Hand-over note after the visit to the regional forest and flood service

They want a fixed-wing camera drone that stays up all day over woodland and rivers. Today they hire helicopters, which cannot wait for a fire or a crest. With the sister services, the need is 300 aircraft a year.

**Flying**
- Ten hours aloft, at airspeeds from 90 to 150 km/h.
- Gusts and pull-outs of 5 g.
- Propeller speed no higher than 8,000 rpm, which is the limit in their noise permit.
- The camera should see all round, from straight down to the horizon.
- If propulsion stops, control, radio link and picture (35 W together) must run on for half an hour.

**Mass**
- 12.5 kg empty, plus 5 kg of fuel and payload together.
- Their rail launcher takes 18 kg at most. Its maker fits the cradle to each aircraft type.

**Ground**
- There are no runways. It has to come down in clearings 100 m across, ringed by 15 m trees, and fly again.
- Standing on flat ground, the camera's window must be at least 15 mm clear.
- It travels in cases, so no packed piece may be longer than 1.35 m. Two people put it together in the field with hand tools.

**Weather**
- -30 to +40 °C, with rain in the air and on the ground.

**Maker**
A light-aircraft builder with its own or nearby shops for composites, woodwork, machining, sheet metal, plastics, castings and electronics, and the usual suppliers to model aviation and industry.

The designer's answer:

**Ten hours inside 18 kilograms**

I start with the power. At 17.5 kg and 90 km/h, a wing of 0.90 m² and 3.1 m span works at a lift coefficient of 0.50. With a parasite drag coefficient of 0.04, assumed for now, drag is about 17 N. That is 430 W in the air, or 660 W at the shaft with a propeller efficiency of 0.65.

Batteries lose at once: 660 W / 0.85 × 10 h is 7.8 kWh, or 39 kg at 0.2 kWh/kg. A small petrol four-stroke at 400 g/kWh, with 50 W more for its generator, burns 280 g an hour. A 3.5 l tank would hold 2.6 kg, or some nine hours' worth, so I fit one of 4 l, which holds 3.0 kg.

At 150 km/h the same drag coefficient asks for about 2.5 kW. I buy a 40 cc single of 2.6 kW at 8,000 rpm and drive the propeller directly. Its pitch of 330 gives 0.33 × 8,000 / 60 = 44 m/s, or 158 km/h, without slip. The 3 N m reach the hub through two pins 24 apart, 125 N on each.

A pusher behind the wing would keep oil off the camera, but it needs two booms round a 480 propeller and puts blades near any recovery lines. I put the engine in the nose. The exhaust rises through a stack whose mouth is about 115 above the wing's upper surface.

The engine sits on two milled aluminium beams and a 4 mm back plate, held to the firewall by four M5 bolts in rubber bushes. A 150 W generator turns on the crankshaft.

**Coming down between trees**

A belly landing over 15 m trees at a 1:10 glide uses 150 m before touchdown, so a 100 m clearing rules it out. A net would have to be carried to every site. I choose a parachute behind the wing, under a hatch hinged at its rear edge. A servo withdraws a steel finger, a leaf spring lifts the front edge, and the airflow does the rest.

At a sink rate of 6 m/s, a hard belly that gives 30 mm stops the aircraft at about 60 g. An inflated cushion with 170 mm of stroke brings that down to 12 g, or 2 kN. Three spruce bearers, 10 × 16, carry this push to the longerons.

The cushion's two doors are held by a hook at each end of the bay. A door is 308 long and 126 from the keel to its hinge, so blower pressure of 2 kPa puts 78 N on it if it is still shut, and its hinge takes nearly half. Each hook holds a pin of either door, 43 N together, at a radius of 13.6. With friction of 0.3 that needs 0.18 N m, and the micro servo is rated at 0.25.

I take 23 g for the parachute's opening: 17.5 × 9.81 × 23 = 3.9 kN, or 2 kN in each of two legs.
- **Front legs:** they pull aft on posts at the firewall. The cord runs about 6.5 above the post, the upper screw lies 6.5 below its face and the heel reaches 42. The screw carries 2 × 48.5 / 35.5 = 2.7 kN, and a plate on the front of the cowl ring spreads it.
- **Rear legs:** an aluminium tie under each button takes the pull into the shell.

**A wing for a 1.35 m case**

A two-piece wing gives halves of 1.55 m, so it has to be three pieces. The centre section is 1.0 m long. An outer panel with its joiner is 1.2 m, and so is the fuselage without its tail.

I size for 6 g at 17.5 kg, which is 515 N on each half wing. About 340 N acts outboard of the joint, 0.5 m out: 170 N m. A round joiner as thin as the 8 mm sleeve would have a section modulus of 50 mm³ and fail. It would have to be over 15 thick, and would then cut through the 12 mm outer spar.

A flat blade of 7075-T6, 28.2 × 6, stands on edge in box sleeves. Its weakest section is at the tapped hole for the retaining screw, with about 480 mm³. Even with the full joint moment that is 350 MPa, against a yield near 500. Fatigue at that notch is still to be worked out.

The centre spar is spruce, doubled by caps over its middle 650. Just beyond the caps the wood alone sees 230 N m over 4,500 mm³, or 51 MPa. Spruce breaks at about 65.

**Shells, frames and fittings**

An aircraft has 22 formed shells, which makes 6,600 a year, or 26 each working day. Hand-laid glass-epoxy would be lighter: the wing's skins in 0.4 mm would weigh about 1.2 kg before any core, against 1.8 kg for 1 mm PC-ABS. I still choose vacuum forming, because some 25 lay-ups a day is too much handwork, and I pay in mass. Forming asks for halves split at the seams, with 3.5° of draft.

Thin plastic buckles. Spruce stringers 50 apart behind the centre spar would leave 47 clear between them, where the skin holds 3.6 × 2,300 × (1/47)² = 3.7 MPa. Beyond the spar's caps the first bay would be 54 wide and hold only 2.8. Warming by 20 °C against the wood puts in about 3. So each skin has six stringers in the centre section and five in an outer panel, and a web joins the centre's two skins near the trailing edge. The widest bay behind the spar, at the rear wing bolts, is 27.5 clear and holds 3.6 × 2,300 × (1/27.5)² = 11 MPa. Ahead of the spar there are ribs but no stringers. Flat, the 80 clear there would hold only 3.6 × 2,300 × (1/80)² = 1.3 MPa, and what the skin's curve adds is still to be tested.

Frames, ribs and floors are laser-cut plywood, varnished where the bays are open. Flat metal fittings are mostly laser-cut aluminium, round ones mostly turned, and fittings that follow the skin mostly printed. The panel that carries the fuel filler is PETG, which bears splashes of petrol.

**Surfaces, camera and supply**

There are ailerons and an elevator, and the fin is fixed. At 150 km/h and full throw, with a hinge coefficient of 0.2, an aileron needs 0.7 N m and the elevator 0.5. The sealed servos are rated at 1.2 N m, and the linkage gives at least 1 at the surface.

The camera hangs on two direct-drive gimbal motors. Camera and cradle, 10 mm out of balance, need less than 0.01 N m in tilt at 1 g, against 0.03 rated. The pan motor is rated at 0.08 and has a slip ring, so it turns without end. A clear dome keeps the rain out.

The battery holds 13.2 V × 2.5 Ah = 33 Wh. The autopilot has two feeds, so a fault in radio or camera leaves it alive. Leads run mainly along the left wall and hoses along the right. Blind-mate plugs part at the outer panels and the tail; the one under the centre section latches and is parted by hand.

**Putting it together**

Frames, longerons and floors are bonded into a skeleton, and the fuselage halves close round it. The avionics tray goes in through the cushion's opening. The battery then slides in from the right, through the service panel's opening, and the tank and cushion follow from below on their own tray. Plugs and hoses are reached through a hatch with six screws on the left.

In the field, four bolts hold the centre section, two screws hold each outer panel, and three cone-point screws draw the tail home by its studs. The tail's lock blocks are bonded while they sit on those studs. The joint closes without play, but each tail belongs to one fuselage.

**Against the brief**

- **Ten hours:** to be tested. My estimate is 280 g an hour at full weight, where 3.5 l would need 260 or less. The 4 l tank's 3.0 kg lasts 10.5 hours at that rate. Flight tests must show 300 g an hour or less. That is at 90 km/h: at 150, 2.5 kW burns 1 kg an hour and leaves 3 hours. Does the service need longer at that speed? Ten hours there would take 10 kg, twice what the brief allows for fuel and payload.
- **90 to 150 km/h:** to be tested. The top speed leaves little power or propeller pitch in hand.
- **5 g:** to be tested. The spars and joiners hold at 6 g by calculation, but the bonded sockets need a static load test, and the thin skins may wrinkle before then.
- **8,000 rpm:** to be tested. It is the engine's rated speed, and in a dive the autopilot closes the throttle to keep to it.
- **Camera view:** missed ahead. The belly hides about 15° below the horizon and the skid about 31° dead ahead. Abeam, the optical axis just clears the hull, which cuts the top of the picture. Can the service accept this, since a turn uncovers the view? If not, the camera must be lowered past the skid in flight and drawn in before each landing, and room for that lift is still to be found below the parachute.
- **Half an hour at 35 W:** to be tested at -30 °C. A warm battery has 33 Wh for the 17.5 needed. Such cells are commonly rated only down to -20 °C, so it needs a heater or colder-rated cells, which the model lacks.
- **12.5 kg empty:** missed. I estimate 14.6 kg, still to be weighed. Lighter wing skins are the first remedy: laid up in glass, these six of the 22 shells come to 7 a day. They save at most 0.6 of the 2.1 kg too much, so a weight list must take at least 1.5 kg, plus whatever the payload's mounts, a camera lift, a battery heater, more stringers and the parachute's cover add, out of body shells, frames and fittings, and has yet to show that they can spare it. The model below has neither the lighter skins and parts nor any of these additions, and all of them hold up its release, the lift unless the service accepts the view, the heater unless colder-rated cells replace it, and the stringers unless sums clear the skins without them.
- **5 kg of fuel and payload:** missed. There is room for 3.0 kg of fuel and the built-in camera, and no mount for more. It needs mounts for 2 kg under the wing, whose fixing and loads are still to be worked out, and flight tests with their drag. In the camera's bay, some 330 behind the centre of mass, that load would move it aft by 2 × 330 / 17.5 = 38, or 12% of the chord.
- **18 kg on the launcher:** missed with the full 5 kg, at 19.6 kg, until the empty mass is down to 12.5, which gives 17.5. With fuel alone I estimate 17.6 kg, and the scales must confirm it. The cradle is still to be fitted and tried.
- **100 m clearing, and flying again:** to be tested. Wind drift decides the first, and drop tests of the cushion the second.
- **Window clearance:** met, 17 mm at the least and about 26 with the propeller level. Nothing stops it there, and an upright blade reaches some 60 below the ground line, where it can prop up the nose. A skid 7 shallower would do for a level propeller, but would leave about 9 with a blade upright. Mine leaves 9 + 7 × 950 / 830 = 17 even so, but hides some 3° more ahead. To spare the blade the crew turns the propeller level, with the ignition switched off, and I treat propellers as consumables.
- **1.35 m pieces:** met, 1.2 m.
- **Two people, hand tools:** met, with hexagon keys for 4 + 2 × 2 + 3 = 11 screws, and about 14.6 kg in all to lift.
- **300 a year:** not shown. Forming suits 26 shells a day, but the hours for bonding and assembly are still to be worked out.
- **-30 to +40 °C and rain:** to be tested. Sun on the skins eats into the buckling margin. With stringers 50 apart, 20 °C would use it up in the widest bay; as they stand, that bay holds 11 MPa. Skins at 65 °C, 45 warmer than when they were bonded, use 3 × 45 / 20 = 7 of it. Just beyond the spar's caps, 5 g adds about 51 × 5/6 × 2,300 / 10,000 = 10. Those 17 exceed the 12.7 that the 25.5 clear there holds, so it needs closer stringers, or a sum that the wing carries 5 g with wrinkled skins. The static load test must also be run warm, and lighter skins need their own sum. Just ahead of the spar, the same 17 is far over the flat skin's 1.3: the curve's share must be worked out first, and stringers added if it falls short. The warm test must also show whether that skin holds. Rain can enter the parachute's bay by the gap and cord notches of its hatch, and a wet pack can freeze: it needs a waterproof cover that tears open, which isn't in the model yet.

One more weak spot is balance. I estimate the centre of mass at 35 to 38% of the chord, further aft than I like. The long tail should keep the aircraft stable, and flight tests must confirm it.

design.py (build123d, millimetres) builds the pieces and their assembly, and ends with product, the parts list, where each made piece names the folder of its shop programs. Part 1 of 5:

FILE: design.py
"""Fixed-wing camera drone. x to the aircraft's left, y aft from the propeller, z up from the lower blade tip."""
import functools
import math
from bisect import bisect
from itertools import accumulate

from build123d import *


# ---------------------------------------------------------------- Shells
WALL, CONE_WALL, WING_WALL, TAIL_WALL = 1.6, 1.1, 1.0, 0.9
DRAFT = math.tan(math.radians(3.5))  # a slight ridge along each seam
LAP, PLINTH = 0.5, 8  # a half body runs on past its seam by LAP, and its forming tool by PLINTH more
SEAM, GLUE, SHUT = 0.09, 0.12, 0.4  # half a bonded seam, a glue line, the gap round a hatch
PROUD = 0.08  # filler and paint on the outer skin
CHUTE_GAP = 1  # round the parachute hatch, whose front corners swing 0.3 forward as it lifts
# Glass tape backs the seams between the frames; the thin noses of fin and tailplane are filled with adhesive
TAPE_W, TAPE_T, NOSE_TAPE = 18, 0.25, 5
SEAM_TAPES = {"Cowl back tape": ("cowl", (70, 294), 1), "Cowl belly tape": ("cowl", (92, 294), -1), "Nose back tape": ("fuselage", (321, 489), 1),
              "Nose belly tape": ("fuselage", (321, 489), -1), "Rear belly tape": ("fuselage", (1043, 1128), -1),
              "Cone back tape": ("cone", (1262, 1420), 1), "Cone belly tape": ("cone", (1262, 1570), -1)}
# Fuselage stations: y, half width, belly, back, height of the widest line, fullness above and below it
HULL = [(8, 40, 203, 279, 240, 2, 2), (18, 44, 192, 284, 238, 2, 2.1), (30, 54, 156, 290, 222, 2.2, 2.4),
        (45, 66, 110, 296, 204, 2.4, 2.7), (62, 77, 80, 301, 192, 2.5, 2.9), (90, 87, 62, 307, 184, 2.6, 3),
        (135, 94, 58, 312, 180, 2.6, 3.1), (200, 95, 62, 310, 178, 2.6, 3.2), (310, 95, 70, 300, 175, 2.6, 3.2),
        (375, 95, 70, 298, 173, 2.6, 3.2), (435, 95, 70, 306, 171, 2.4, 3.2), (500, 95, 70, 322, 170, 2.2, 3.2),
        (600, 95, 70, 329, 170, 2.2, 3.2), (806, 95, 70, 324, 170, 2.2, 3.2), (870, 90, 82, 318, 180, 2.3, 3),
        (960, 81, 101, 305, 191, 2.5, 2.8), (1150, 63, 126, 264, 197, 2.5, 2.6), (1400, 49, 150, 254, 203, 2.4, 2.4),
        (1590, 38, 165, 245, 207, 2.4, 2.4), (1660, 32, 173, 241, 209, 2.4, 2.4), (1720, 26, 187, 236, 212, 2.3, 2.3),
        (1795, 17, 200, 228, 214, 2.2, 2.2)]
WAIST, WAIST_Z, WAIST_W = [(8, 0), (26, 0), (64, 6), (135, 6), (220, 3.5), (290, 0), (1800, 0)], 208, 22  # the flute along the cowl: y, depth
NOSE_Y, COWL_Y, CONE_Y, END_Y = 24, 310, 1150, 1780
STATIONS = {"cowl": (10, 14, 18, 22, 26, 30, 35, 40, 45, 51, 57, 64, 72, 82, 94, 108, 125, 145, 170, 200, 230, 260, 290, 325),
            "fuselage": tuple(range(296, 1175, 25)), "cone": tuple(range(1135, 1796, 22))}
WALLS = {"cowl": WALL, "fuselage": WALL, "cone": CONE_WALL}
# Fin stations: z, leading edge, trailing edge, half thickness
FIN = [(222, 1400, 1716, 13), (256, 1442, 1722, 13), (290, 1497, 1728, 12), (330, 1545, 1736, 11), (405, 1621, 1752, 8.5),
       (480, 1697, 1768, 6), (503, 1724, 1772, 4.8), (516, 1746, 1770, 3.4)]
FIN_STATIONS = (222, 239, 256, 273, 290, 310, 330, 355, 380, 405, 430, 450, 467, 480, 490, 498, 504, 509, 513, 516)
FIN_TOP, FIN_SPAR = 514, ((1564, 280), (1710, 470))

# Openings in side view: front, rear, bottom, top
DOOR = (494, 803, 30, 150)
PAYLOAD_BAY = (840, 1040, 50, 160)
CHUTE_BAY = (838, 1110, 246, 350)
PANEL = (326, 410, 94, 142)  # it stops behind the firewall, short of the cowl's seam
AVIONICS_BAY, AVIONICS_SCREW_Y, AVIONICS_SCREW_Z = (334, 478, 156, 264), (352, 406, 460), (162, 258)  # on the left flank
LEDGE, RIVET_NUT = (8, 13), (5, 8)  # under the shell and under the hatch; diameter and length
HATCH_R, PANEL_R, SADDLE_R = 15, 9, 6
CORD_X, CORD_NOTCH = 24, (9, 13)
VENT_Y, VENT_Z, VENT_D, VENT_BORE, VENT_PCD, VENT_BACK, VENT_SEAT = 378, 204, 84, 58, 72, 78, 86
SIDE_OPENING, SIDE_OPENING_R = ((266, 205), (278, 100), (132, 106)), (12, 12, 22)
CHIN_SLOT = ((10, 172), (42, 166), (68, 98), (30, 80))
TAIL_SADDLE = ((1584.5, 145), (1584.5, 175.5), (1615, 180.1), (1675, 180.1), (1720, 192), (1750, 197), (1750, 145))
COWL_SCREW_Z, HATCH_SCREW_Y, HATCH_SCREW_Z = (92, 160, 228, 294), (870, 1010), 153
COWL_PLUG_AT, COWL_PLUG, TANK_BAY_VENT = (75, 282), (6, 11), (650, 246)  # both on the right
FLANGE_WEB = 4.6  # of the payload hatch's flanges
DRAIN_AT = (12, 135)  # at the lowest point of the cowl
BAY_VENT_X, BAY_VENT_Y, BAY_VENT_D = 18, (335, 445), 8  # air and spilt fuel leave the avionics bay through its belly
STATIC_AT = (440, 150)  # on the right flank
BREATHER_AT, BREATHER_D = (462, 84), 6  # the tank's vent ends outside the belly, on the right
INLET_AT = (422, 128)  # for ground power and charging, on the flank away from the filler
LINER, LINER_X, LINER_T = (74, 205, 100, 330), 14, 0.8  # the heat barrier in the cowl's left half
SKID_Y, SKID_Z, SKID_W, SKID_SOLE, KNEE_T = (807, 837), (31, 80), 34, (20, 22), 6  # even with a blade upright it keeps the dome 17 off the ground

# ---------------------------------------------------------------- Frames and floors
RING = (COWL_Y - 12, COWL_Y)
FIREWALL = (COWL_Y, COWL_Y + 9)
FRONT_FRAME, REAR_FRAME = (491, 497), (800, 806)
JOINT_FRAME, CONE_FRAME = (CONE_Y - 6, CONE_Y), (CONE_Y, CONE_Y + 6)
KEEL_FRAME, TAIL_FRAME, TAIL_ARCH, TAIL_PLUG = (1256, 1260), (1572, 1576), (1657, 1663), (END_Y - 6, END_Y)
SADDLE_Z, FLOOR_Z, SHELF_Z, TAIL_FLOOR_Z = (286, 292), (174, 178), (274, 278), (182, 188)
PLAY, TAB = 0.2, 30
LONGERON, LONGERON_X, LONGERON_Z = (12, 20), 87.2, 166
TANK_TRAY_Z, TANK_TRAY_Y, TANK_BOLT_X, TANK_BOLT_Y = (152, 156), (504, 793), 86.5, 110  # each way from the longerons' middle, beside the end bearers
TANK_WASHER, TANK_NUT_PLATE = (4.3, 12, 1), (10, 22)  # at 23 g a bolt carries 340 N, and its plate presses 1.7 MPa on the longeron
VENT_VALVE, VENT_VALVE_Z, BARB_L = (14, 22), 281, 10  # the top of the vent's loop, 24 above the tank
TANK_Y, TANK_W, TANK_H, TANK_R, STRAP_Y, STRAP_W, STRAP_T = (526, 776), 148, 117, 12, (585, 717), 20, 1.5
BEARER, BEARER_Y = (10, 16, 176), (555, 651, 747)  # they carry the cushion's push, 2 kN at 12 g, to the longerons
CHOCK_X, CHOCK_T, CHOCK_H, CHOCK_FOOT, CHOCK_TAB = 30, 6, 34, (-17, 6), 24
BAY_RAIL_Z, BAY_RAIL_W, BAY_RAIL_X = (236, 240), 13, 47
TUB_Y, TUB_W, TUB_H, TUB_R, TUB_WALL = (906, 1074), 84, 65, (16, 6), 0.8
CHUTE_H = (112, 87)  # of the packed parachute, at its front and rear
POST, POST_L, POST_HOLE_Y, POST_SCREW, BUTTON_H, ANCHOR_WASHER = (15, 20), 22, 15, 6.5, 12, (5.3, 15, 1.2)
# The bridle's front legs come taut first and pull aft: each post has a long mitred heel, two screws and a plate on the cowl ring
FIREWALL_POST, HEEL_MITRE, FIREWALL_SCREWS = (15, 42), 45, (POST_SCREW, 27)
BACKING_PLATE, BACKING_PLATE_R, PLAIN_WASHER = (16, 22, 4), 4, (5.3, 10, 1)
BRIDLE_POST, BRIDLE_SCREWS, ANCHOR_PLATE = (15, 37), (8, 29), (13, 2)  # front and rear posts take the opening shock, up to 2 kN each
# A tie under each rear button takes that pull forward into the shell, 1.3 MPa on a gap-filling methacrylate; it leans as the shell does
BRIDLE_TIE, TIE_LEAN, TIE_GAP = (125, 20, 2), 1.1, 0.65
# Anchors: the frame face that the post stands on, the way it points along y, and its bearing from the upright
ANCHORS = ((FIREWALL[1], 1, 24), (REAR_FRAME[1], 1, 21), (FRONT_FRAME[0], -1, 158))
# The tail's pull studs: x, z, and the bearing from the upright of the screw that locks each from outside
TAIL_STUDS, TAIL_PLUG_AT = ((30, 232, 20), (-30, 232, -20), (0, 149, -145)), (28, 156)
STUD_D, STUD_COLLAR, STUD_NECK, LOCK_BLOCK, LOCK_SCREW_Z, KEY_HOLE = 8, 12, 2.2, (-8, 12, 16, 12), 6, 6
LOCK_BORE, LOCK_MOUTH, STUD_HOLE = 8.3, 9.5, 13  # each lock block is bonded while it sits on its own stud, centred by a shim; the frame's hole only clears the stud
CLEAT_Y, CLEAT_X, CLEAT_H = (1578, 1656), (26.2, 18.2), 12
KEEL_X, KEEL_Z, ELEVATOR_SERVO_Y, SERVO_WINDOW = (-18, -14), 178, 1215, (-8, 50, 169, 217)
GROMMETS, GROMMET_D = ((-10, 200), (58, 208)), (9, 22)  # fuel, leads; the leads' plugs pass the hole before its split grommet goes in
FLOOR_HOLE, RECEIVER_HOLE_Y, CLIP_Y, CLIP_Z = (55, 832), 736, (555, 650, 745), 203
TRAY_X, TRAY_Z, TRAY_T, TRAY_GAP, TRAY_HOLE_X, TRAY_PIN_Z, TRAY_SCREW_Z = (-42, 68), 150, 1.5, 1.5, (-22, 42), 139, 109
TRAY_WINDOWS = ((-28, 18, 416, 447), (-12, 46, 121, 141))  # they lighten its deck and its rear flange
BOARD_AT, BOARD_SIZE, BOARD_HOLES, BOARD_T, STANDOFF, PLUG_H = (13, 388), (110, 124), (100, 57), 1.6, 8, 6
PLUGS = {"generator": (-22, -56), "ground": (-49, -45), "ignition": (-49, -26), "stop": (-49, -13), "blower": (-49, 16), "doors": (-49, 28),
         "master": (-49, 43), "battery": (-26, 56), "autopilot": (2, 57), "sense": (-7, 36), "camera": (49, 44), "radio": (49, 30),
         "latch": (49, 13), "wing": (49, -14.5), "tail": (49, -34), "throttle": (49, -46)}  # on the power board
BATTERY, BATTERY_AT, BATTERY_WINDOW = (106, 68, 27), (27, 368), (332, 404, 110, 141)
HOLDER_X, HOLDER_T, HOLDER_FLANGE = (-10, 40), 1, 8
PAD, BATTERY_PAD, PAD_R = (24, 40, 3), (70, 60, 11), 2
AUTOPILOT_AT, RADIO_AT, RECEIVER_Y = (13, 473), (42, 447), 776
RADIO, THERMAL_PAD = (28, 58, 14), 0.5  # the radio hangs under the tray, which is its heat sink
# The cushion doors' latches: at each end of the bay a servo turns a hook under a pin on either door
HOOK_Z, HOOK_R, HOOK_T, HOOK_HUB, HOOK_SCREW_R, HOOK_TURN = 92, 18, 2, 14, 3.8, 100
HOOK_TIP, HOOK_HEEL, HOOK_RAMP = -50, 72, (20, 2)  # degrees from straight down; the ramp draws a door up by 2 in 20 degrees
DOOR_PIN_SIZE, DOOR_PIN_R, DOOR_PIN_ANGLE = (3, 12), 12, 25
EYE_R, EYE_T, EYE_FOOT, EYE_FROM_FRAME = 4, 8, 36, 9.2
MICRO_CASE, MICRO_HOLES, MICRO_OFFSET, MICRO_DISC, DISC_FACE = (23, 12), 28, 5.5, (12, 2.5), 11.5  # standard 23 x 12 micro servo
MICRO_PLATE = (34.5, 20, 3)

# ---------------------------------------------------------------- Wing, from its leading edge and chord plane
WING_Y, WING_Z, HALF_SPAN, JOINT_X, TIP_X = 495, 322, 1550, 500, 1420
CHORD, TIP_CHORD, UPPER, LOWER, EDGE, CREST = 315, 255, 33, 14, 1.5, 0.3
BEVEL = (1.3, 1.3)  # where the skins close at a trailing edge
WING_STATIONS = (*range(485, 1400, 48), 1420, 1442, 1463, 1482, 1499, 1514, 1527, 1537, 1545, 1551)
RIB_T, DOUBLER_T, BLOCK_T = 3, 6, 12
CENTRE_RIB_X, OUTER_RIB_X, SERVO_RIB_X = (180, 310), {"A": 700, "B": 962, "C": 1180, "D": 1390}, 885
SPAR_BACK, CENTRE_SPAR_W, OUTER_SPAR_W, SPAR_END_X, POCKET_R = 102.5, 16, 12, 1400, 4.5
SPAR_CAP, SPAR_CAP_X = (14, 8), 325
STRINGER, STRINGER_X = (3, 5), (511, 1394)
CENTRE_STRINGER_Y, OUTER_STRINGER_Y = (129.5, 158, 186.5, 215, 245.5, 264), (126, 150, 173, 196, 215)  # clear of the wing bolts and the rear pins' locks
TRAILING_WEB_Y = (287, 290)  # in the centre section, where the skins lie too close for two stringers
BLADE, BLADE_Z, RETAINER_X, RETAINER_BUSH = (300, 28.2, 6), 9, 470, (3.2, 5, 8)
# Each half of a blade lies in a box sleeve, bonded into the spar with an elastic methacrylate; at 6 g it presses 2.8 MPa on the spruce
SLEEVE, SLEEVE_WALL, SLEEVE_SETBACK = (200, 30, 8), 0.8, 0.3
BINDING_T, BINDING_W, CENTRE_BINDING_X, OUTER_BINDING_X = 0.25, 15, (338, 355, 455, 482.5), (510, 670)  # aramid round spar and sleeve
BLADE_WINDOW_D, BLADE_WINDOW_X = 16, range(48, 137, 22)
FRONT_PIN, REAR_PIN, WING_PLUG, PLUG_D, PLUG_L = (18, 5.5, 12), (225, 6, STUD_D), (140, 8.5), 16, 20
REAR_PIN_HEAD = (14, 2)  # the rear pin is locked as the tail's studs are, and holds 560 N against the panel's forward swing at 23 g
BOLT_X, BOLT_Y, BOLT_SEAT = 22, (70, 235), 7
SEAT_TAPE = 1.1  # as squeezed
ROOT_PLUG_Y, ROOT_PLUG_Z, HOSE_Y = 145, 300, 22
PITOT_X, PITOT_Z, PITOT_D, PITOT_RUN, PITOT_BEND, PITOT_R = -440, 8, 8, (65, 20, 45), 35, 32
PITOT_END, NIPPLE = 40, (8, 4, 8)  # the hose nipple's spigot, collar and barb
AILERON_X, AILERON_CHORD, HINGE_Z, AILERON_HINGES = (506, 1382), 62, 4, (-380, -130, 130, 380)
SWEEP = math.degrees(math.atan((1 - CREST) * (CHORD - TIP_CHORD) / (TIP_X - JOINT_X)))
AILERON_SECTION = ((3, 2.5), (7, 9.4), (AILERON_CHORD, -2.5), (AILERON_CHORD, -5.5), (7, -10.2), (3, -2.5))
HINGE_GAP, SHROUD, HINGE_D, HINGE_SPAR_W, HORN_AT, HORN_HOLE, HORN_SCREWS = 4, 1, 4, 7, 17, (-15, 18), 13
SERVO_TRAY, SERVO_TRAY_AT, SERVO_TRAY_SCREWS, SERVO_FRAME = (56, 84, 2), (-17, -77), (40, 72), (66, 100, 3)

# ---------------------------------------------------------------- Tailplane, from its leading edge and chord plane
TAIL_Y, TAIL_Z, TAIL_HALF_SPAN, TAIL_TIP_X, TAIL_CHORD, TAIL_TIP_CHORD, TAIL_H, TAIL_TIP_H = 1585, 171.5, 490, 425, 185, 153, 8.3, 7
TAIL_STATIONS = (60, 120, 180, 240, 295, 340, 377, 406, 430, 450, 466, 478, 486, 491)
ELEVATOR_CHORD, ELEVATOR_L, ELEVATOR_HINGES = 52, 850, (-370, -120, 120, 370)
ELEVATOR_Y = TAIL_CHORD - ELEVATOR_CHORD
ELEVATOR_SECTION = ((3, 2.5), (6, 4.9), (ELEVATOR_CHORD, EDGE), (ELEVATOR_CHORD, -EDGE), (6, -4.9), (3, -2.5))
TAIL_SPAR_Y, TAIL_SPAR_W, TAIL_SPAR_X, TAIL_PIN_Y, TAIL_RIB_X = 50, 10, 440, 22, (220, 431)
# The screws clamp a plywood hard point between a spreader plate and the seat, and leave the spar whole
TAIL_BOLT_X, TAIL_BOLT_Y, TAIL_DOUBLER_X, SPREADER = 12, TAIL_SPAR_Y + (TAIL_SPAR_W + BLOCK_T) / 2, 70, (44, 18, 2)
TAIL_SEAT = (-17, 17, 12, 76)

# ---------------------------------------------------------------- Servos and linkages
SERVO_CASE, SERVO_HOLES, SERVO_OFFSET, LUG_T = (40, 20), (48, 10), 10, 2.5  # standard 40 x 20 servo
NUT_PLATE_T = 4
ARM_FACE, ARM_T, ARM_R, ARM_INNER, BALL_H, LINK_L, HORN_T, PUSHROD_D = 16, 4, 24, 12, 5.5, 12, 4, 6
LATCH_Y, FINGER_L, KEEPER_Y, KEEPER_FOOT, SPRING_X = 845, 45, (878, 900), 282.5, (-58, -41, 12)
SPRING_T, SPRING_W, SPRING_R = 0.5, 12, 2

# ---------------------------------------------------------------- Engine, from the crankshaft's axis
THRUST_Z, PROPELLER_R, PROPELLER_PITCH, SHAFT_D, SHAFT_PITCH, DRIVE_PIN_X = 240, 240, 330, 10, 1.25, 12
HUB = (-12, 8)
BELL, BELL_D, BELL_BORE, STATOR, STATOR_BORE = (8, 46), 76, 71, (30, 44), 42
NOSE_D, FLANGE_Y, FLANGE_D, FLANGE_PCD, CARRIER_FLANGE = 36, 58, 62, 54, 4
CAP_L, CAP_D, CAP_RIM, WASHER_T, NUT_T = 31, (46, 34), 8, 3, 8.4
CYLINDER_Y, HEAD_Z, LUG_Y, BEAM_X, BEAM_T = 100, -116, (88, 118), 33, 10
BEAM_Y, BEAM_DEPTH, BEAM_R, BEAM_SCREW_Z, BACK_PLATE_T = (78, 291), 70, 6, (-10, -60), 4
# Each mount squeezes the back plate between two rubber bushes on a through bolt; the bell moves 0.35 for each g
MOUNTS = [(x, z) for x in (-48, 48) for z in (10, -80)]
BUSH_BORE, BUSH_NECK, BUSH_D, BUSH_T, MOUNT_WASHER = 8, 12, 20, 6, (5.3, 20, 1.5)
THROTTLE_X, THROTTLE_Y, THROTTLE_SERVO_Y, THROTTLE_SCREW_Y, THROTTLE_PLATE_T = -10, 162, 238, (220, 266), 3
STACK_AT, STACK_D, STACK_RUN, STACK_R, STACK_LEAN, STACK_HOLE = (43, 122, 20), 14, (23, 186), 28, 8, 34
STACK_SOCKET, STACK_CLAMP = 17, (54, 109)
MUFFLER_AT, MUFFLER_D, MUFFLER_Z, MUFFLER_EAR = (46, 146), 32, (-124, -32), (130, -7, 3)  # behind the cylinder, over 20 from the cowl
IGNITION_Z, IGNITION_SCREW_X = 120, 42

# ---------------------------------------------------------------- Camera mount, from where its axes cross
CAMERA_Y, CAMERA_Z, DOME_R, DOME_WALL, DOME_RIM = 950, 103, 50, 1.2, 16
DAMPERS, DAMPER_L, GIMBAL_T, MOTOR_HOLES = 56, 10, 2, 16
TILT_X, PAN_Z, CAMERA_BACK = (19, 35), (32, 59), 16

PITCH, CLEAR_M3, TUBE_WALL = {2: 0.4, 3: 0.5, 4: 0.7, 5: 0.8}, 3.4, 1
SIDES = (1, -1)
SUB, CUT_TO = Mode.SUBTRACT, Mode.INTERSECT


# ================================================================ Helpers
def middle(pair):
    return (pair[0] + pair[1]) / 2


def length(pair):
    return pair[1] - pair[0]


def at(origin, z=(0, 0, 1), x=None):
    """The place whose z and x point those ways."""
    return Plane(origin, x_dir=x, z_dir=z).location


def spot(place, x=0, y=0, z=0):
    return (place * Pos(x, y, z)).position


def way(place, x=0, y=0, z=1):
    return spot(place, x, y, z) - place.position


def both(*places, flat=False):
    """Each place, then its twin on the other side: for pieces that are symmetric in their y, or (flat) in their z."""
    flip = lambda v: Vector(-v.X, v.Y, v.Z)
    return [*places, *(at(flip(p.position), flip(way(p)) * (-1 if flat else 1), flip(way(p, 1, 0, 0))) for p in places)]


def block(x0, x1, y0, y1, z0, z1, mode=Mode.ADD):
    add(Solid.make_box(x1 - x0, y1 - y0, z1 - z0, Plane((x0, y0, z0))), mode=mode)


def rod(d, start, end, mode=Mode.ADD):
    run = Vector(end) - Vector(start)
    add(Solid.make_cylinder(d / 2, run.length, Plane(start, z_dir=run)), mode=mode)


def bore(d, place, depth, above=0):
    """A hole into the face at that place."""
    rod(d, spot(place, z=above), spot(place, z=-depth), SUB)


def holes(d, *centres):
    with Locations(*centres):
        Circle(d / 2, mode=SUB)


def window(x0, x1, y0, y1, r=0, mode=SUB):
    with Locations(((x0 + x1) / 2, (y0 + y1) / 2)):
        RectangleRounded(x1 - x0, y1 - y0, r, mode=mode) if r else Rectangle(x1 - x0, y1 - y0, mode=mode)


def slot_for(x, span, width=TAB):
    """The mortise for a floor's tab."""
    window(x - (width + PLAY) / 2, x + (width + PLAY) / 2, span[0] - PLAY, span[1] + PLAY)


def rounded(corners, r):
    with BuildSketch() as outline:
        with BuildLine():
            FilletPolyline(*corners, radius=r, close=True)
        make_face()
    return outline.sketch


def opening(box, r, less=0):
    with BuildSketch() as outline:
        window(box[0] + less, box[1] - less, box[2] + less, box[3] - less, r - less, Mode.ADD)
    return outline.sketch


def turned(profile):
    """The half section (radius, z) of a round piece, in the plane that it is revolved from."""
    with BuildSketch(Plane.XZ) as section:
        with BuildLine():
            Polyline(*profile, close=True)
        make_face()
    return section.sketch


def between(rows, x):
    """The row at x, on curves that pass through the given rows and never overshoot them."""
    rates = [[(v - u) / (b[0] - a[0]) for u, v in zip(a, b)] for a, b in zip(rows, rows[1:])]
    slopes = [rates[0], *([2 * p * q / (p + q) if p * q > 0 else 0 for p, q in zip(a, b)] for a, b in zip(rates, rates[1:])), rates[-1]]
    k = min(max(bisect([r[0] for r in rows], x) - 1, 0), len(rows) - 2)
    h = rows[k + 1][0] - rows[k][0]
    t = (x - rows[k][0]) / h
    return [(1 + 2 * t) * (1 - t) ** 2 * a + t * (1 - t) ** 2 * h * p + t * t * (3 - 2 * t) * b + t * t * (t - 1) * h * q
            for a, b, p, q in zip(rows[k], rows[k + 1], slopes[k], slopes[k + 1])]


def closed(curve, *corners):
    ends = [curve @ 1, *corners, curve @ 0]
    return Wire([curve, *(Edge.make_line(p, q) for p, q in zip(ends, ends[1:]))])


# ================================================================ The fuselage's outer form
def hull_outline(y, count):
    """Evenly spaced points from keel to back, on the left of the section at y."""
    _, half, low, high, mid, above, below = between(HULL, y)
    fine, flute = [], between(WAIST, y)[1]
    for k in range(401):
        t, (reach, power) = k * math.pi / 400, (mid - low, below) if k < 200 else (high - mid, above)
        x = (half + LAP) * abs(math.sin(t)) ** (2 / power) * (0 < k < 400)
        z = mid - (reach - DRAFT * x) * math.copysign(abs(math.cos(t)) ** (2 / power), math.cos(t))
        fine.append((x - LAP - flute * math.exp(-((z - WAIST_Z) / WAIST_W) ** 2) * x / (half + LAP), y, z))
    run = [0, *accumulate(math.dist(a, b) for a, b in zip(fine, fine[1:]))]
    spots = [(bisect(run, s := run[-1] * k / count) - 1, s) for k in range(1, count)]
    inner = [Vector(fine[i]) + (Vector(fine[i + 1]) - Vector(fine[i])) * ((s - run[i]) / (run[i + 1] - run[i])) for i, s in spots]
    return [Vector(fine[0]), *inner, Vector(fine[-1])]


def hull_points(y, inset, count=16):
    """The same points, that far under the skin."""
    here, aft, points = hull_outline(y, count), hull_outline(y + 1, count), []
    for k, p in enumerate(here):
        run = here[k + 1] - here[k - 1] if 0 < k < len(here) - 1 else Vector(1 if k == 0 else -1, 0, 0)
        out = Vector(run.Z, 0, -run.X).normalized()
        points.append(p - out * inset * math.hypot(1, (aft[k] - p).dot(out)))
    return points


def hull_section(y, inset, count):
    points = hull_points(y, inset, count)
    step = (points[1] - points[0]).length
    curve = Edge.make_spline(points, [Vector(s, 0, DRAFT) * step for s in SIDES], parameters=list(range(len(points))), scale=False)
    return closed(curve, points[-1] + Vector(-1, 0, DRAFT) * PLINTH, points[0] + Vector(-1, 0, -DRAFT) * PLINTH)


@functools.cache
def hull(part, inset=0):
    """The left half of the cowl, fuselage or cone as a solid, that far under the skin."""
    return Solid.make_loft([hull_section(y, inset, 24 if part == "cowl" else 16) for y in STATIONS[part]])


@functools.cache
def skin_of(solid):
    return max(solid.faces(), key=lambda face: face.area)


def hit(solid, start, toward):
    """Where a ray from inside leaves that half body, and the outward normal there."""
    start, toward = Vector(start), Vector(toward)
    point, normal = max(skin_of(solid).find_intersection_points(Axis(start, toward)), key=lambda found: (found[0] - start).dot(toward))
    return point, normal * math.copysign(1, normal.dot(toward))


def on_skin(part, y, z):
    """The place on the left flank, its z outward."""
    return at(*hit(hull(part), (0, y, z), (1, 0, 0))) * Pos(0, 0, 2 * PROUD)


def symmetric(points, tangents=None):
    """The face inside a curve on the left of the centre line and its twin."""
    with BuildSketch() as outline:
        with BuildLine():
            Spline(*points, tangents=tangents)
            mirror(about=Plane.YZ)
        make_face()
    return outline.sketch


def frame_outline(part, span):
    """What fits inside the shell, with a glue line, over that span of y."""
    mid, points = between(HULL, middle(span))[4], []
    for p in hull_points(middle(span), WALLS[part]):
        ray = Vector(max(p.X, 0), 0, p.Z - mid).normalized()
        reach = min((hit(hull(part, WALLS[part]), (0, y, mid), ray)[0] - Vector(0, y, mid)).length for y in span) - GLUE
        points.append((ray.X * reach, mid + ray.Z * reach))
    return symmetric(points, ((1, DRAFT), (-1, DRAFT)))


def frame_hollow(y, rim, low=0, high=400):
    """The opening that leaves a frame that rim, between two heights."""
    points = [(max(p.X, 0), p.Z) for p in hull_points(y, rim)[::2]]
    with BuildSketch() as outline:
        add(symmetric(points, ((1, 0), (-1, 0))))
        window(-100, 100, low, high, mode=CUT_TO)
    return outline.sketch


def floor_outline(part, span, heights):
    """What lies level between the shell's sides."""
    ys = [span[0] + length(span) * k / 8 for k in range(9)]
    side = [(min(hit(hull(part, WALLS[part]), (0, y, z), (1, 0, 0))[0].X for z in heights) - GLUE, y) for y in ys]
    with BuildSketch() as outline:
        with BuildLine():
            Line((0, ys[0]), side[0])
            Spline(*side)
            Line(side[-1], (0, ys[-1]))
            mirror(about=Plane.YZ)
        make_face()
    return outline.sketch


def across(span):
    """The place of a frame: its x and y are the aircraft's x and z."""
    return at((0, middle(span), 0), (0, -1, 0), (1, 0, 0))


def level(span):
    return Pos(0, 0, middle(span))


def lengthwise(x):
    """The place of a rib: its x and y are y and z."""
    return at((x, 0, 0), (1, 0, 0), (0, 1, 0))


# ================================================================ Aerofoils
def naca(u):
    return 2.969 * math.sqrt(u) - 1.26 * u - 3.516 * u ** 2 + 2.843 * u ** 3 - 1.036 * u ** 4


def with_tip(x, start, end, lead, chord, upper, lower):
    """Leading edge, chord and both heights, drawn in to a round tip from start on."""
    t = max(abs(x) - start, 0) / (end + 4 - start)
    wide, high = (1 - t ** 2.4) ** (1 / 2.4), math.sqrt(1 - t * t)
    return lead + 0.55 * chord * (1 - wide), chord * wide, upper * high, lower * high


def centre_row(x):
    return 0, CHORD, UPPER, LOWER


def outer_row(x):
    size = 1 - (1 - TIP_CHORD / CHORD) * (x - JOINT_X) / (TIP_X - JOINT_X)
    return with_tip(x, TIP_X, HALF_SPAN, CREST * CHORD * (1 - size), CHORD * size, UPPER * size, LOWER * size)


def tail_row(x):
    taper = (math.hypot(x, 120) - 120) / (math.hypot(TAIL_TIP_X, 120) - 120)
    lead, high = (TAIL_CHORD - TAIL_TIP_CHORD) * taper, TAIL_H - (TAIL_H - TAIL_TIP_H) * taper
    return with_tip(x, TAIL_TIP_X, TAIL_HALF_SPAN, lead, TAIL_CHORD - lead, high, high)


def fin_row(z):
    _, lead, trail, half = between(FIN, z)
    return lead, trail - lead, half, half


def foil(row, x, side, inset):
    """Leading edge, chord and height of the upper (1) or lower (-1) half at x, that far under the skin."""
    here, near = ([lead, lead + chord, upper if side > 0 else lower] for lead, chord, upper, lower in (row(x), row(x - 0.1)))
    lead, trail, high = (a + s * inset * math.hypot(1, (a - b) * 10) for a, b, s in zip(here, near, (1, -1, -1)))
    return lead, trail + 0.8 * inset - lead, high


def foil_z(row, x, y, side, inset=0):
    lead, chord, high = foil(row, x, side, inset)
    u = min(max((y - lead) / chord, 0), 1)
    base = -LAP if u < CREST else EDGE - inset
    return side * (base + (high - base) * naca(u))


def foil_points(row, x, side, inset):
    lead, chord, _ = foil(row, x, side, inset)
    shares = [CREST * (k / 6) ** 2 for k in range(7)] + [CREST + (1 - CREST) * k / 7 for k in range(1, 8)]
    return [(lead + chord * u, foil_z(row, x, lead + chord * u, side, inset)) for u in shares]


def foil_curve(points, side):
    rise = (points[1] - points[0]).length
    up = Vector(0, DRAFT, side) * rise
    return Edge.make_spline(points, [up, points[-1] - points[-2]], parameters=list(range(len(points))), scale=False)


def foil_section(row, x, side, inset, plinth=PLINTH):
    points = [Vector(x, y, z) for y, z in foil_points(row, x, side, inset)]
    bevel = points[-1] + Vector(0, BEVEL[0], -side * BEVEL[1])
    ends = [Vector(x, p.Y + s * DRAFT * (plinth + side * p.Z), -side * plinth) for p, s in ((bevel, 1), (points[0], -1))]
    return closed(foil_curve(points, side), bevel, *ends)


def tipped(solid, reach, side, inset):
    """The body cut off by a leaning face at each tip."""
    for s in SIDES:
        if s > 0 or solid.bounding_box().min.X < 0:
            solid = solid.split(Plane((s * (reach - inset), 0, 0), z_dir=(s, 0, side * 0.2)), Keep.BOTTOM)
    return solid


@functools.cache
def centre_body(side, inset=0):
    return Solid.make_loft([foil_section(centre_row, x, side, inset) for x in range(-JOINT_X - 10, JOINT_X + 11, 60)])


@functools.cache
def outer_body(side, inset=0):
    return tipped(Solid.make_loft([foil_section(outer_row, x, side, inset) for x in WING_STATIONS]), HALF_SPAN, side, inset)


@functools.cache
def tail_body(inset=0):
    stations = [*(-x for x in TAIL_STATIONS[::-1]), 0, *TAIL_STATIONS]
    return tipped(Solid.make_loft([foil_section(tail_row, x, 1, inset) for x in stations]), TAIL_HALF_SPAN, 1, inset)


@functools.cache
def fin_body(inset=0):
    flat = tipped(Solid.make_loft([foil_section(fin_row, z, -1, inset, PLINTH - 1.5) for z in FIN_STATIONS]), FIN_TOP, -1, inset)
    return flat.moved(Pos(-0.2, 0, 0) * Rot(0, -90, 0))


@functools.cache
def cone_body(inset=0):
    return hull("cone", inset).fuse(fin_body(inset))


def rib_outline(row, x, inset, front=-1, rear=400):
    """The section at x, between two places along the chord."""
    upper, lower = ([Vector(0, y, z * (k > 0)) for k, (y, z) in enumerate(foil_points(row, x, s, inset))] for s in SIDES)
    wire = Wire([foil_curve(upper, 1), Edge.make_line(upper[-1], lower[-1]), foil_curve(lower, -1)])
    with BuildSketch() as outline:
        add(Plane.YZ.to_local_coords(Face(wire)))
        window(front, rear, -50, 50, mode=CUT_TO)
    return outline.sketch


def fit_z(row, xs, ys, side, wall):
    """How far a flat face over those places reaches toward the skin, less a glue line."""
    return side * min(side * foil_z(row, x, y, side, wall + GLUE) for x in xs for y in ys)


# ================================================================ Places that pieces share
WING, TAILPLANE, ENGINE = Pos(0, WING_Y, WING_Z), Pos(0, TAIL_Y, TAIL_Z), Pos(0, 0, THRUST_Z)
CAMERA = Pos(0, CAMERA_Y, CAMERA_Z)
DOWN, FORWARD, AFT, LEFT, RIGHT, UP = (0, 0, -1), (0, -1, 0), (0, 1, 0), (1, 0, 0), (-1, 0, 0), (0, 0, 1)


def hinge_y(x):
    lead, chord, _, _ = outer_row(x)
    return lead + chord - AILERON_CHORD


AILERON = Pos(middle(AILERON_X), hinge_y(middle(AILERON_X)), HINGE_Z) * Rot(0, 0, -SWEEP)  # the middle of its hinge line, in the wing
ELEVATOR = Pos(0, ELEVATOR_Y, 0)
SECTION = lengthwise(0)  # of a strip that runs along a hinge line


def horn_on(section, first, second):
    """The horn's foot on the face between those corners of a section, in the frame of the hinge."""
    a, b = (Vector(0, *section[k]) for k in (first, second))
    run = (b - a).normalized()
    return at(a + run * (HORN_AT - a.Y), Vector(0, -run.Z, run.Y) * math.copysign(1, a.Z), run)


AILERON_HORN, ELEVATOR_HORN = horn_on(AILERON_SECTION, 4, 3), horn_on(ELEVATOR_SECTION, 1, 2)


def servo_tray_place():
    """The underside of the servo frame, which bridges the hollow of the lower skin, in the frame of the hinge."""
    x, y = SERVO_TRAY_AT
    ends = [y + s * SERVO_FRAME[1] / 2 for s in (-1, 1)]
    corners = [[spot(AILERON, x + s * SERVO_FRAME[0] / 2, end) for s in SIDES] for end in ends]
    front, rear = (max(foil_z(outer_row, p.X, p.Y, -1, WING_WALL + GLUE / 2) for p in pair) - HINGE_Z for pair in corners)
    return Pos(x, y, (front + rear) / 2) * Rot(math.degrees(math.atan((rear - front) / SERVO_FRAME[1])), 0, 0)


AILERON_TRAY = AILERON * servo_tray_place()
TRAY_POST_X, TRAY_SERVO_Z = HORN_T / 2 - ARM_FACE - SERVO_TRAY_AT[0], 10.5


def servo_screws(servo, z=LUG_T):
    return [servo * Pos(a * SERVO_HOLES[0] / 2 - SERVO_OFFSET, b * SERVO_HOLES[1] / 2, z) for a in SIDES for b in SIDES]


def servo_opening(servo):
    """A servo's opening and screw holes, in the plate under its lugs."""
    with Locations(servo * Pos(-SERVO_OFFSET, 0)):
        Rectangle(SERVO_CASE[0] + 0.6, SERVO_CASE[1] + 0.6, mode=SUB)
    return [(p.position.X, p.position.Y) for p in servo_screws(servo)]


def arm_of(servo, toward):
    return at(servo.position, way(servo), toward)


def ball_on(arm):
    return arm * Pos(ARM_R, 0, ARM_FACE)


def horn_ball(horn):
    return at(spot(horn, HORN_HOLE[0], 0, HORN_HOLE[1]) + Vector(HORN_T / 2, 0, 0), LEFT)


AILERON_SERVO = AILERON_TRAY * at((TRAY_POST_X, -SERVO_OFFSET, TRAY_SERVO_Z), LEFT, FORWARD)
AILERON_ARM = arm_of(AILERON_SERVO, DOWN)
ELEVATOR_SERVO = at((KEEL_X[1], ELEVATOR_SERVO_Y, KEEL_Z), LEFT, AFT)
THROTTLE_SERVO = ENGINE * at((THROTTLE_X, THROTTLE_SERVO_Y, THROTTLE_PLATE_T), UP, FORWARD)
THROTTLE_LEVER = ENGINE * Pos(THROTTLE_X, THROTTLE_Y, THROTTLE_PLATE_T)
LATCH_SERVO = Pos(0, LATCH_Y, SHELF_Z[1])
LATCH_ARM = arm_of(LATCH_SERVO, AFT)
# Each linkage by the seats of its two balls: on the servo's arm, and on what it moves
LINKAGES = {"aileron": (WING * ball_on(AILERON_ARM), WING * AILERON * horn_ball(AILERON_HORN)),
            "elevator": (ball_on(arm_of(ELEVATOR_SERVO, UP)), TAILPLANE * ELEVATOR * horn_ball(ELEVATOR_HORN)),
            "throttle": (ball_on(arm_of(THROTTLE_SERVO, LEFT)), ball_on(THROTTLE_LEVER))}


def pushrod_length(name):
    """To the whole millimetre; the threads of the ball links take up the rest."""
    first, second = LINKAGES[name]
    return math.floor((second.position - first.position).length) - 2 * LINK_L


@functools.cache
def anchor_places():
    """The outer face of each left anchor post under its button: z outward, x away from the frame."""
    places = []
    for (face, toward, bearing), sunk in zip(ANCHORS, (2.2, TIE_GAP + BRIDLE_TIE[2], 2.2)):
        y, ray = face + toward * POST_HOLE_Y, Vector(math.sin(math.radians(bearing)), 0, math.cos(math.radians(bearing)))
        point, normal = hit(hull("fuselage", WALL), (0, y, between(HULL, y)[4]), ray)
        out = Vector(normal.X, 0, normal.Z).normalized()
        places.append(at(point - out * sunk, out, (0, toward, 0)))
    return places


def tie_place():
    """The middle plane of the left bridle tie, on its button's axis."""
    return anchor_places()[1] * Rot(0, TIE_LEAN, 0) * Pos(0, 0, BRIDLE_TIE[2] / 2)


def button_places():
    return [anchor_places()[0], tie_place() * Pos(0, 0, BRIDLE_TIE[2] / 2), anchor_places()[2]]


def anchor_holes(k, depths=(POST_SCREW,)):
    centres = [spot(anchor_places()[k], z=-depth) for depth in depths]
    return [(s * centre.X, centre.Z) for s in SIDES for centre in centres]


@functools.cache
def cowl_screw_places():
    return [on_skin("cowl", middle(RING), z) for z in COWL_SCREW_Z]


def cowl_plug_place():
    return both(on_skin("cowl", *COWL_PLUG_AT))[1]


@functools.cache
def hatch_screw_places():
    return [on_skin("fuselage", y, HATCH_SCREW_Z) for y in HATCH_SCREW_Y]


@functools.cache
def avionics_screw_places():
    return [on_skin("fuselage", y, z) for y in AVIONICS_SCREW_Y for z in AVIONICS_SCREW_Z]


def lock_place(x, z, bearing):
    """A lock block's foot on the joint frame: z forward, x along its screw."""
    return at((x, JOINT_FRAME[0], z), FORWARD, (math.sin(math.radians(bearing)), 0, math.cos(math.radians(bearing))))


def key_hole(part, start, toward):
    """The way of a hexagon key through the left shell."""
    return KEY_HOLE, at(hit(hull(part), start, toward)[0], toward), 5


def clip_place(y):
    """On the inside of the left wall: z inward, y aft."""
    point, normal = hit(hull("fuselage", WALL), (0, y, CLIP_Z), LEFT)
    return at(point - normal * 0.38, -normal, Vector(AFT).cross(-normal))


@functools.cache
def panel_place():
    """The middle of the service panel on the right flank: z outward, x aft."""
    point, normal = hit(hull("fuselage"), (0, middle(PANEL[:2]), middle(PANEL[2:]) - 2), LEFT)
    return at((-point.X, point.Y, point.Z), (-normal.X, 0, normal.Z), AFT)


@functools.cache
def hatch_hinge_place():
    """The parachute hatch's hinge pin, over its rear edge: y aft along the back."""
    point, normal = hit(hull("fuselage"), (0, CHUTE_BAY[1], 200), UP)
    out = Vector(0, normal.Y, normal.Z).normalized()
    return at(point + out * 5, out, LEFT)


FILLER_X, SWITCH_X, PANEL_BACK, FILLER_SEAT, SWITCH_SEAT = 20, (-10, -29), -14, -3, -11
PANEL_FLOOR, PANEL_SCREWS = 8, [Pos(s * 31, 18, -9.6) for s in SIDES]
DOOR_PIN, DOOR_HINGE_L = (97.8, middle(DOOR[:2]) - 5, DOOR[3]), 245
# Each door servo on its plate, z toward the cushion and x down
DOOR_SERVOS = [at((0, FRONT_FRAME[0] - MICRO_PLATE[2], HOOK_Z), AFT, DOWN), at((0, REAR_FRAME[1] + MICRO_PLATE[2], HOOK_Z), FORWARD, DOWN)]
MICRO_SCREWS = [(s * MICRO_HOLES / 2 - MICRO_OFFSET, 0) for s in SIDES]
HOOK_SCREWS = [(0, s * HOOK_SCREW_R) for s in SIDES]
EYE_Y = (FRONT_FRAME[1] + EYE_FROM_FRAME, REAR_FRAME[0] - EYE_FROM_FRAME)
EYE_AT = (DOOR_PIN_R * math.sin(math.radians(DOOR_PIN_ANGLE)), HOOK_Z - DOOR_PIN_R * math.cos(math.radians(DOOR_PIN_ANGLE)))
STACK = ENGINE * Pos(STACK_AT) * Rot(-STACK_LEAN, 0, 0)
FIN_SPAR_AT = at((0, *FIN_SPAR[0]), (0, FIN_SPAR[1][1] - FIN_SPAR[0][1], FIN_SPAR[0][0] - FIN_SPAR[1][0]), RIGHT)


# ================================================================ Formed shells
def handed(side):
    """Turns the left piece that is being built into the right one."""
    if side < 0:
        mirror(about=Plane.YZ, mode=Mode.REPLACE)


def cut_across(sketch, mode=SUB):
    extrude(Plane.YZ * sketch, amount=120, both=True, mode=mode)


def wing_seat():
    """The fuselage's top, cut to the underside of the wing."""
    under = [(WING_Y + CHORD * u, WING_Z + foil_z(centre_row, 0, CHORD * u, -1) - SHUT) for u in (0.12, 0.2, 0.3, 0.45, 0.6, 0.8, 1)]
    with BuildSketch() as outline:
        with BuildLine():
            front = Line((WING_Y - 0.7, WING_Z + 30), (WING_Y - 0.7, WING_Z))
            nose = JernArc(front @ 1, front % 1, 9, 80)
            seat = Spline(nose @ 1, *under, tangents=(nose % 1, (1, 0.1)))
            tail = JernArc(seat @ 1, seat % 1, 25, 45)
            Polyline(tail @ 1, ((tail @ 1).X, WING_Z + 30), front @ 0)
        make_face()
    return outline.sketch


def fuselage_openings(side):
    cuts = {"wing's seat": wing_seat(), "cushion door": opening(DOOR, HATCH_R), "payload bay": opening(PAYLOAD_BAY, HATCH_R), "parachute bay": opening(CHUTE_BAY, HATCH_R)}
    own = {"avionics bay": opening(AVIONICS_BAY, HATCH_R)} if side > 0 else {"service panel": opening(PANEL, PANEL_R), "vent": disc(VENT_Y, VENT_Z, VENT_D)}
    return {**cuts, **own}


def stack_hole(less=0):
    return disc(STACK_AT[1], THRUST_Z + STACK_AT[2] + 2, STACK_HOLE - 2 * less)


def cowl_openings(side):
    own = {"exhaust's hole": stack_hole()} if side > 0 else {"cooling outlet": rounded(SIDE_OPENING, SIDE_OPENING_R)}
    return {"chin slot": rounded(CHIN_SLOT, 9), **own}


def disc(x, y, d):
    with BuildSketch() as outline:
        with Locations((x, y)):
            Circle(d / 2)
    return outline.sketch


def cowl_holes(side):
    """Diameter, place and depth of each drilled hole: the screws; on the left the key's way to the exhaust's clamp, on the right the drain and the plug's."""
    key = at(hit(hull("cowl"), (*STACK_CLAMP, THRUST_Z), UP)[0])
    drain = both(at(*hit(hull("cowl"), (*DRAIN_AT, 150), DOWN)))[1]
    own = [(8, key, 8)] if side > 0 else [(4, drain, 4), (COWL_PLUG[0], cowl_plug_place(), 4)]
    return [*((3.2, both(p)[side < 0], 4) for p in cowl_screw_places()), *own]


def fuselage_holes(side):
    """For the anchor buttons, the bays' vents, the keys of the tail's locks, and the power inlet, or the static port and the tank's breather."""
    locks = [lock_place(abs(x), z, abs(bearing)) for x, z, bearing in TAIL_STUDS if side * bearing > 0]
    own = [(8.2, INLET_AT)] if side > 0 else [(4.1, STATIC_AT), (BREATHER_D + 0.1, BREATHER_AT), (4, TANK_BAY_VENT)]
    left = [*((11, p * Pos(0, 0, 4), 7) for p in button_places()),
            *((BAY_VENT_D, at(*hit(hull("fuselage"), (BAY_VENT_X, y, 150), DOWN)), 4) for y in BAY_VENT_Y),
            *(key_hole("fuselage", spot(p, z=LOCK_SCREW_Z), way(p, 1, 0, 0)) for p in locks),
            *((d, on_skin("fuselage", *where), 4) for d, where in own)]
    return [(d, both(p)[side < 0], depth) for d, p, depth in left]


def cone_holes(side):  # the key's way to the bolts of the elevator's servo
    return [key_hole("cone", (0, p.position.Y, p.position.Z), LEFT) for p in servo_screws(ELEVATOR_SERVO) if side > 0]


def make_cowl(side):
    with BuildPart() as cowl:
        add(hull("cowl"))
        block(SEAM, 120, NOSE_Y, COWL_Y - 0.3, 0, 400, CUT_TO)
        add(hull("cowl", WALL), mode=SUB)
        handed(side)
        for cut in cowl_openings(side).values():
            cut_across(cut)
        for hole in cowl_holes(side):
            bore(*hole, above=4)
    return cowl.part


def make_heat_liner():  # its edge is turned out through the exhaust's hole as a collar
    with BuildPart() as collar:
        add(hull("cowl"))
        cut_across(stack_hole(GLUE), CUT_TO)
    with BuildPart() as liner:
        add(hull("cowl", WALL + GLUE))
        cut_across(opening(LINER, 20), CUT_TO)
        add(collar.part)
        block(LINER_X, 120, 0, COWL_Y, 0, 400, CUT_TO)
        add(hull("cowl", WALL + GLUE + LINER_T), mode=SUB)
        cut_across(stack_hole(GLUE + LINER_T))
        bore(*cowl_holes(1)[-1], above=4)
    return liner.part

def make_seam_tape(part, span, side):  # inside the back (1) or the belly (-1)
    inside, count = hull(part, WALLS[part] + GLUE), math.ceil(length(span) / 9)
    with BuildPart() as tape:
        for y in (span[0] + length(span) * k / count for k in range(count + 1)):
            half = [(x, hit(inside, (x, y, between(HULL, y)[4]), (0, 0, side))[0].Z) for x in (0, TAPE_W / 4, TAPE_W / 2)]
            face = [*((-x, z) for x, z in half[:0:-1]), *half]
            with BuildSketch(Plane.XZ.offset(-y)):
                with BuildLine():
                    Polyline(*face, *((x, z - side * TAPE_T) for x, z in face[::-1]), close=True)
                make_face()
        loft()
    return tape.part


@functools.cache
def fuselage_skin(seam=0):
    with BuildPart() as skin:
        add(hull("fuselage"))
        block(seam, 120, COWL_Y + 0.2, CONE_Y - 0.2, 0, 400, CUT_TO)
        add(hull("fuselage", WALL), mode=SUB)
    return skin.part


def make_fuselage(side):
    with BuildPart() as shell:
        add(fuselage_skin(SEAM))
        handed(side)
        for cut in fuselage_openings(side).values():
            cut_across(cut)
        for hole in fuselage_holes(side):
            bore(*hole, above=4)
    return shell.part


def make_cushion_door(side):
    with BuildPart() as door:
        add(fuselage_skin(SHUT))
        cut_across(opening(DOOR, HATCH_R, SHUT), CUT_TO)
        handed(side)
    return door.part


def avionics_holes(d):
    return [(d, place, 6) for place in avionics_screw_places()]


def make_avionics_hatch():
    with BuildPart() as hatch:
        add(fuselage_skin())
        cut_across(opening(AVIONICS_BAY, HATCH_R, SHUT), CUT_TO)
        for hole in avionics_holes(CLEAR_M3):
            bore(*hole, above=4)
    return hatch.part


def ledge_outlines():
    return opening(AVIONICS_BAY, HATCH_R, -LEDGE[0]), opening(AVIONICS_BAY, HATCH_R + LEDGE[0], LEDGE[1])


def make_hatch_ledge():  # it seats the avionics hatch and doubles the edge of its opening
    outside, inside = ledge_outlines()
    with BuildPart() as ledge:
        add(hull("fuselage", WALL + GLUE))
        cut_across(outside, CUT_TO)
        add(hull("fuselage", 2 * WALL + GLUE), mode=SUB)
        cut_across(inside)
        for hole in avionics_holes(RIVET_NUT[0]):
            bore(*hole, above=4)
    return ledge.part


def tub_body(inset=0, height=TUB_H):
    """From the middle of the tub's underside."""
    with BuildPart() as body:
        with BuildSketch(Plane.XY.offset(inset)):
            RectangleRounded(TUB_W - 2 * inset, length(TUB_Y) - 2 * inset, TUB_R[0] - inset)
        extrude(amount=height - inset, taper=-math.degrees(math.atan(DRAFT)))
        fillet(body.edges().group_by(Axis.Z)[0], TUB_R[1] - inset)
    return body.part


def tub_holes():
    """The flanges of the camera dampers' nuts lie in them."""
    return [(11, Pos(a * DAMPERS / 2, CAMERA_Y - middle(TUB_Y) + b * DAMPERS / 2, TUB_WALL), 2 * TUB_WALL) for a in SIDES for b in SIDES]


def make_parachute_tub():  # smooth and flared, it holds the pack under the hatch against the launch
    with BuildPart() as tub:
        add(tub_body())
        add(tub_body(TUB_WALL, TUB_H + 1), mode=SUB)
        for hole in tub_holes():
            bore(*hole)
    return tub.part


def cord_notch(side):
    half = CORD_NOTCH[0] / 2
    return opening((side * CORD_X - half, side * CORD_X + half, CHUTE_BAY[0] - 10, CHUTE_BAY[0] + CORD_NOTCH[1]), half - 0.5)


def make_parachute_hatch():
    with BuildPart() as hatch:
        add(fuselage_skin())
        cut_across(opening(CHUTE_BAY, HATCH_R, CHUTE_GAP), CUT_TO)
        extrude(cord_notch(1), amount=400, mode=SUB)
        mirror(about=Plane.YZ)
    return hatch.part


def dome_opening():
    """It follows the dome where that meets the hatch's inner face, so that the bond is even all round."""
    dome, edge = dome_body(), []
    for bearing in range(0, 181, 15):
        out, r = Vector(math.sin(math.radians(bearing)), math.cos(math.radians(bearing))), DOME_R
        for _ in range(3):
            z = hit(hull("fuselage", WALL), (max(r * out.X, SEAM), CAMERA_Y + r * out.Y, FLOOR_Z[0]), DOWN)[0].Z
            r = max(point.X for point, _ in dome.find_intersection_points(Axis((0, 0, z - CAMERA_Z), LEFT))) + GLUE / 3
        edge.append((r * out.X, CAMERA_Y + r * out.Y))
    with BuildSketch() as outline:
        with BuildLine():
            Spline(*edge, *((-x, y) for x, y in edge[-2:0:-1]), periodic=True)
        make_face()
    return outline.sketch


def hatch_holes():
    return [(3.2, place, 4) for place in both(*hatch_screw_places())]


def make_payload_hatch():
    with BuildPart() as hatch:
        add(fuselage_skin())
        cut_across(opening(PAYLOAD_BAY, HATCH_R, SHUT), CUT_TO)
        mirror(about=Plane.YZ)
        extrude(dome_opening(), amount=CAMERA_Z + DOME_RIM + 10, dir=UP, mode=SUB)
        for hole in hatch_holes():
            bore(*hole, above=4)
    return hatch.part


def dome_body(inset=0, rim=DOME_RIM):
    r = DOME_R - inset
    with BuildPart() as body:
        with BuildSketch(Plane.XZ):
            with BuildLine():
                bowl = JernArc((0, -r), (1, 0), r, 90 - math.degrees(math.atan(DRAFT)))
                top = bowl @ 1 + Vector(DRAFT, 1) * (rim - (bowl @ 1).Y)
                Polyline(bowl @ 1, top, (0, rim), (0, -r))
            make_face()
        revolve()
    return body.part


def make_camera_dome():
    with BuildPart() as dome:
        add(dome_body())
        add(dome_body(DOME_WALL, DOME_RIM + 1), mode=SUB)
    return dome.part


def make_tail_cone(side):
    with BuildPart() as cone:
        add(cone_body())
        block(SEAM, 120, CONE_Y + 0.2, END_Y, 0, 600, CUT_TO)
        add(cone_body(CONE_WALL), mode=SUB)
        cut_across(rounded(TAIL_SADDLE, SADDLE_R))
        handed(side)
        for hole in cone_holes(side):
            bore(*hole, above=4)
    return cone.part


def centre_skin_openings(side):
    bolts = [disc(s * BOLT_X, y, 11.5 if side > 0 else 6) for s in SIDES for y in BOLT_Y]
    below = [disc(0, ROOT_PLUG_Y, PLUG_D + 4), disc(0, HOSE_Y, 10), *(disc(s * RETAINER_X, BLADE_Y, RETAINER_BUSH[1] + PLAY) for s in SIDES),
             *(disc(s * (CENTRE_SPAR[1] - LOCK_SCREW_Z), REAR_PIN[0], KEY_HOLE) for s in SIDES)]
    return bolts if side > 0 else bolts + below


CHANNEL_DEPTH = SLEEVE[2] + PLAY / 2
BLADE_Y = SPAR_BACK - SLEEVE[2] / 2
PITOT_HOLE = (PITOT_D + PLAY, at((PITOT_X, 0, PITOT_Z), FORWARD), 50)


def beyond_seam(side, x0, x1):
    block(x0, x1, -20, 400, *sorted((side * SEAM, side * 60)), CUT_TO)


def make_centre_skin(side):
    with BuildPart() as skin:
        add(centre_body(side))
        beyond_seam(side, -JOINT_X + RIB_T + 0.1, JOINT_X - RIB_T - 0.1)
        add(centre_body(side, WING_WALL), mode=SUB)
        extrude([cut.face() for cut in centre_skin_openings(side)], amount=50, both=True, mode=SUB)
        if side > 0:
            bore(*PITOT_HOLE, above=2)
    return skin.part


def outer_skin_openings(side):
    """The aileron's place, and in the lower skin the servo tray's."""
    half = length(AILERON_X) / 2
    flat = lambda place: Pos(place.position.X, place.position.Y) * Rot(0, 0, -SWEEP)
    notch = flat(AILERON) * opening((-half - 25, half + 3, SHROUD, AILERON_CHORD + 20), 3.5)
    tray = flat(AILERON_TRAY) * opening([s * v / 2 for v in SERVO_TRAY[:2] for s in (-1, 1)], 4, -0.6)
    return {"aileron's place": notch, **({} if side > 0 else {"servo tray's place": tray})}


def make_outer_skin(side, hand):
    with BuildPart() as skin:
        add(outer_body(side))
        beyond_seam(side, JOINT_X + RIB_T + 0.1, HALF_SPAN + 10)
        add(outer_body(side, WING_WALL), mode=SUB)
        extrude([cut.face() for cut in outer_skin_openings(side).values()], amount=50, both=True, mode=SUB)
        handed(hand)
    return skin.part


def tailplane_openings():
    half = ELEVATOR_L / 2 + 3
    notch = opening((-half, half, ELEVATOR_Y + SHROUD, TAIL_CHORD + 20), 3.5)
    return [notch, disc(0, TAIL_PIN_Y, 4.4), *(disc(s * TAIL_BOLT_X, TAIL_BOLT_Y, 4.6) for s in SIDES)]


def make_tailplane_skin():
    with BuildPart() as skin:
        add(tail_body())
        beyond_seam(1, -TAIL_HALF_SPAN - 10, TAIL_HALF_SPAN + 10)
        add(tail_body(TAIL_WALL), mode=SUB)
        extrude([cut.face() for cut in tailplane_openings()], amount=50, both=True, mode=SUB)
    return skin.part


# ================================================================ Printed fittings that follow the skin
VENT_SCREWS = [(VENT_Y + VENT_PCD / 2 * math.cos(a), VENT_Z + VENT_PCD / 2 * math.sin(a)) for a in (0, 2 * math.pi / 3, 4 * math.pi / 3)]
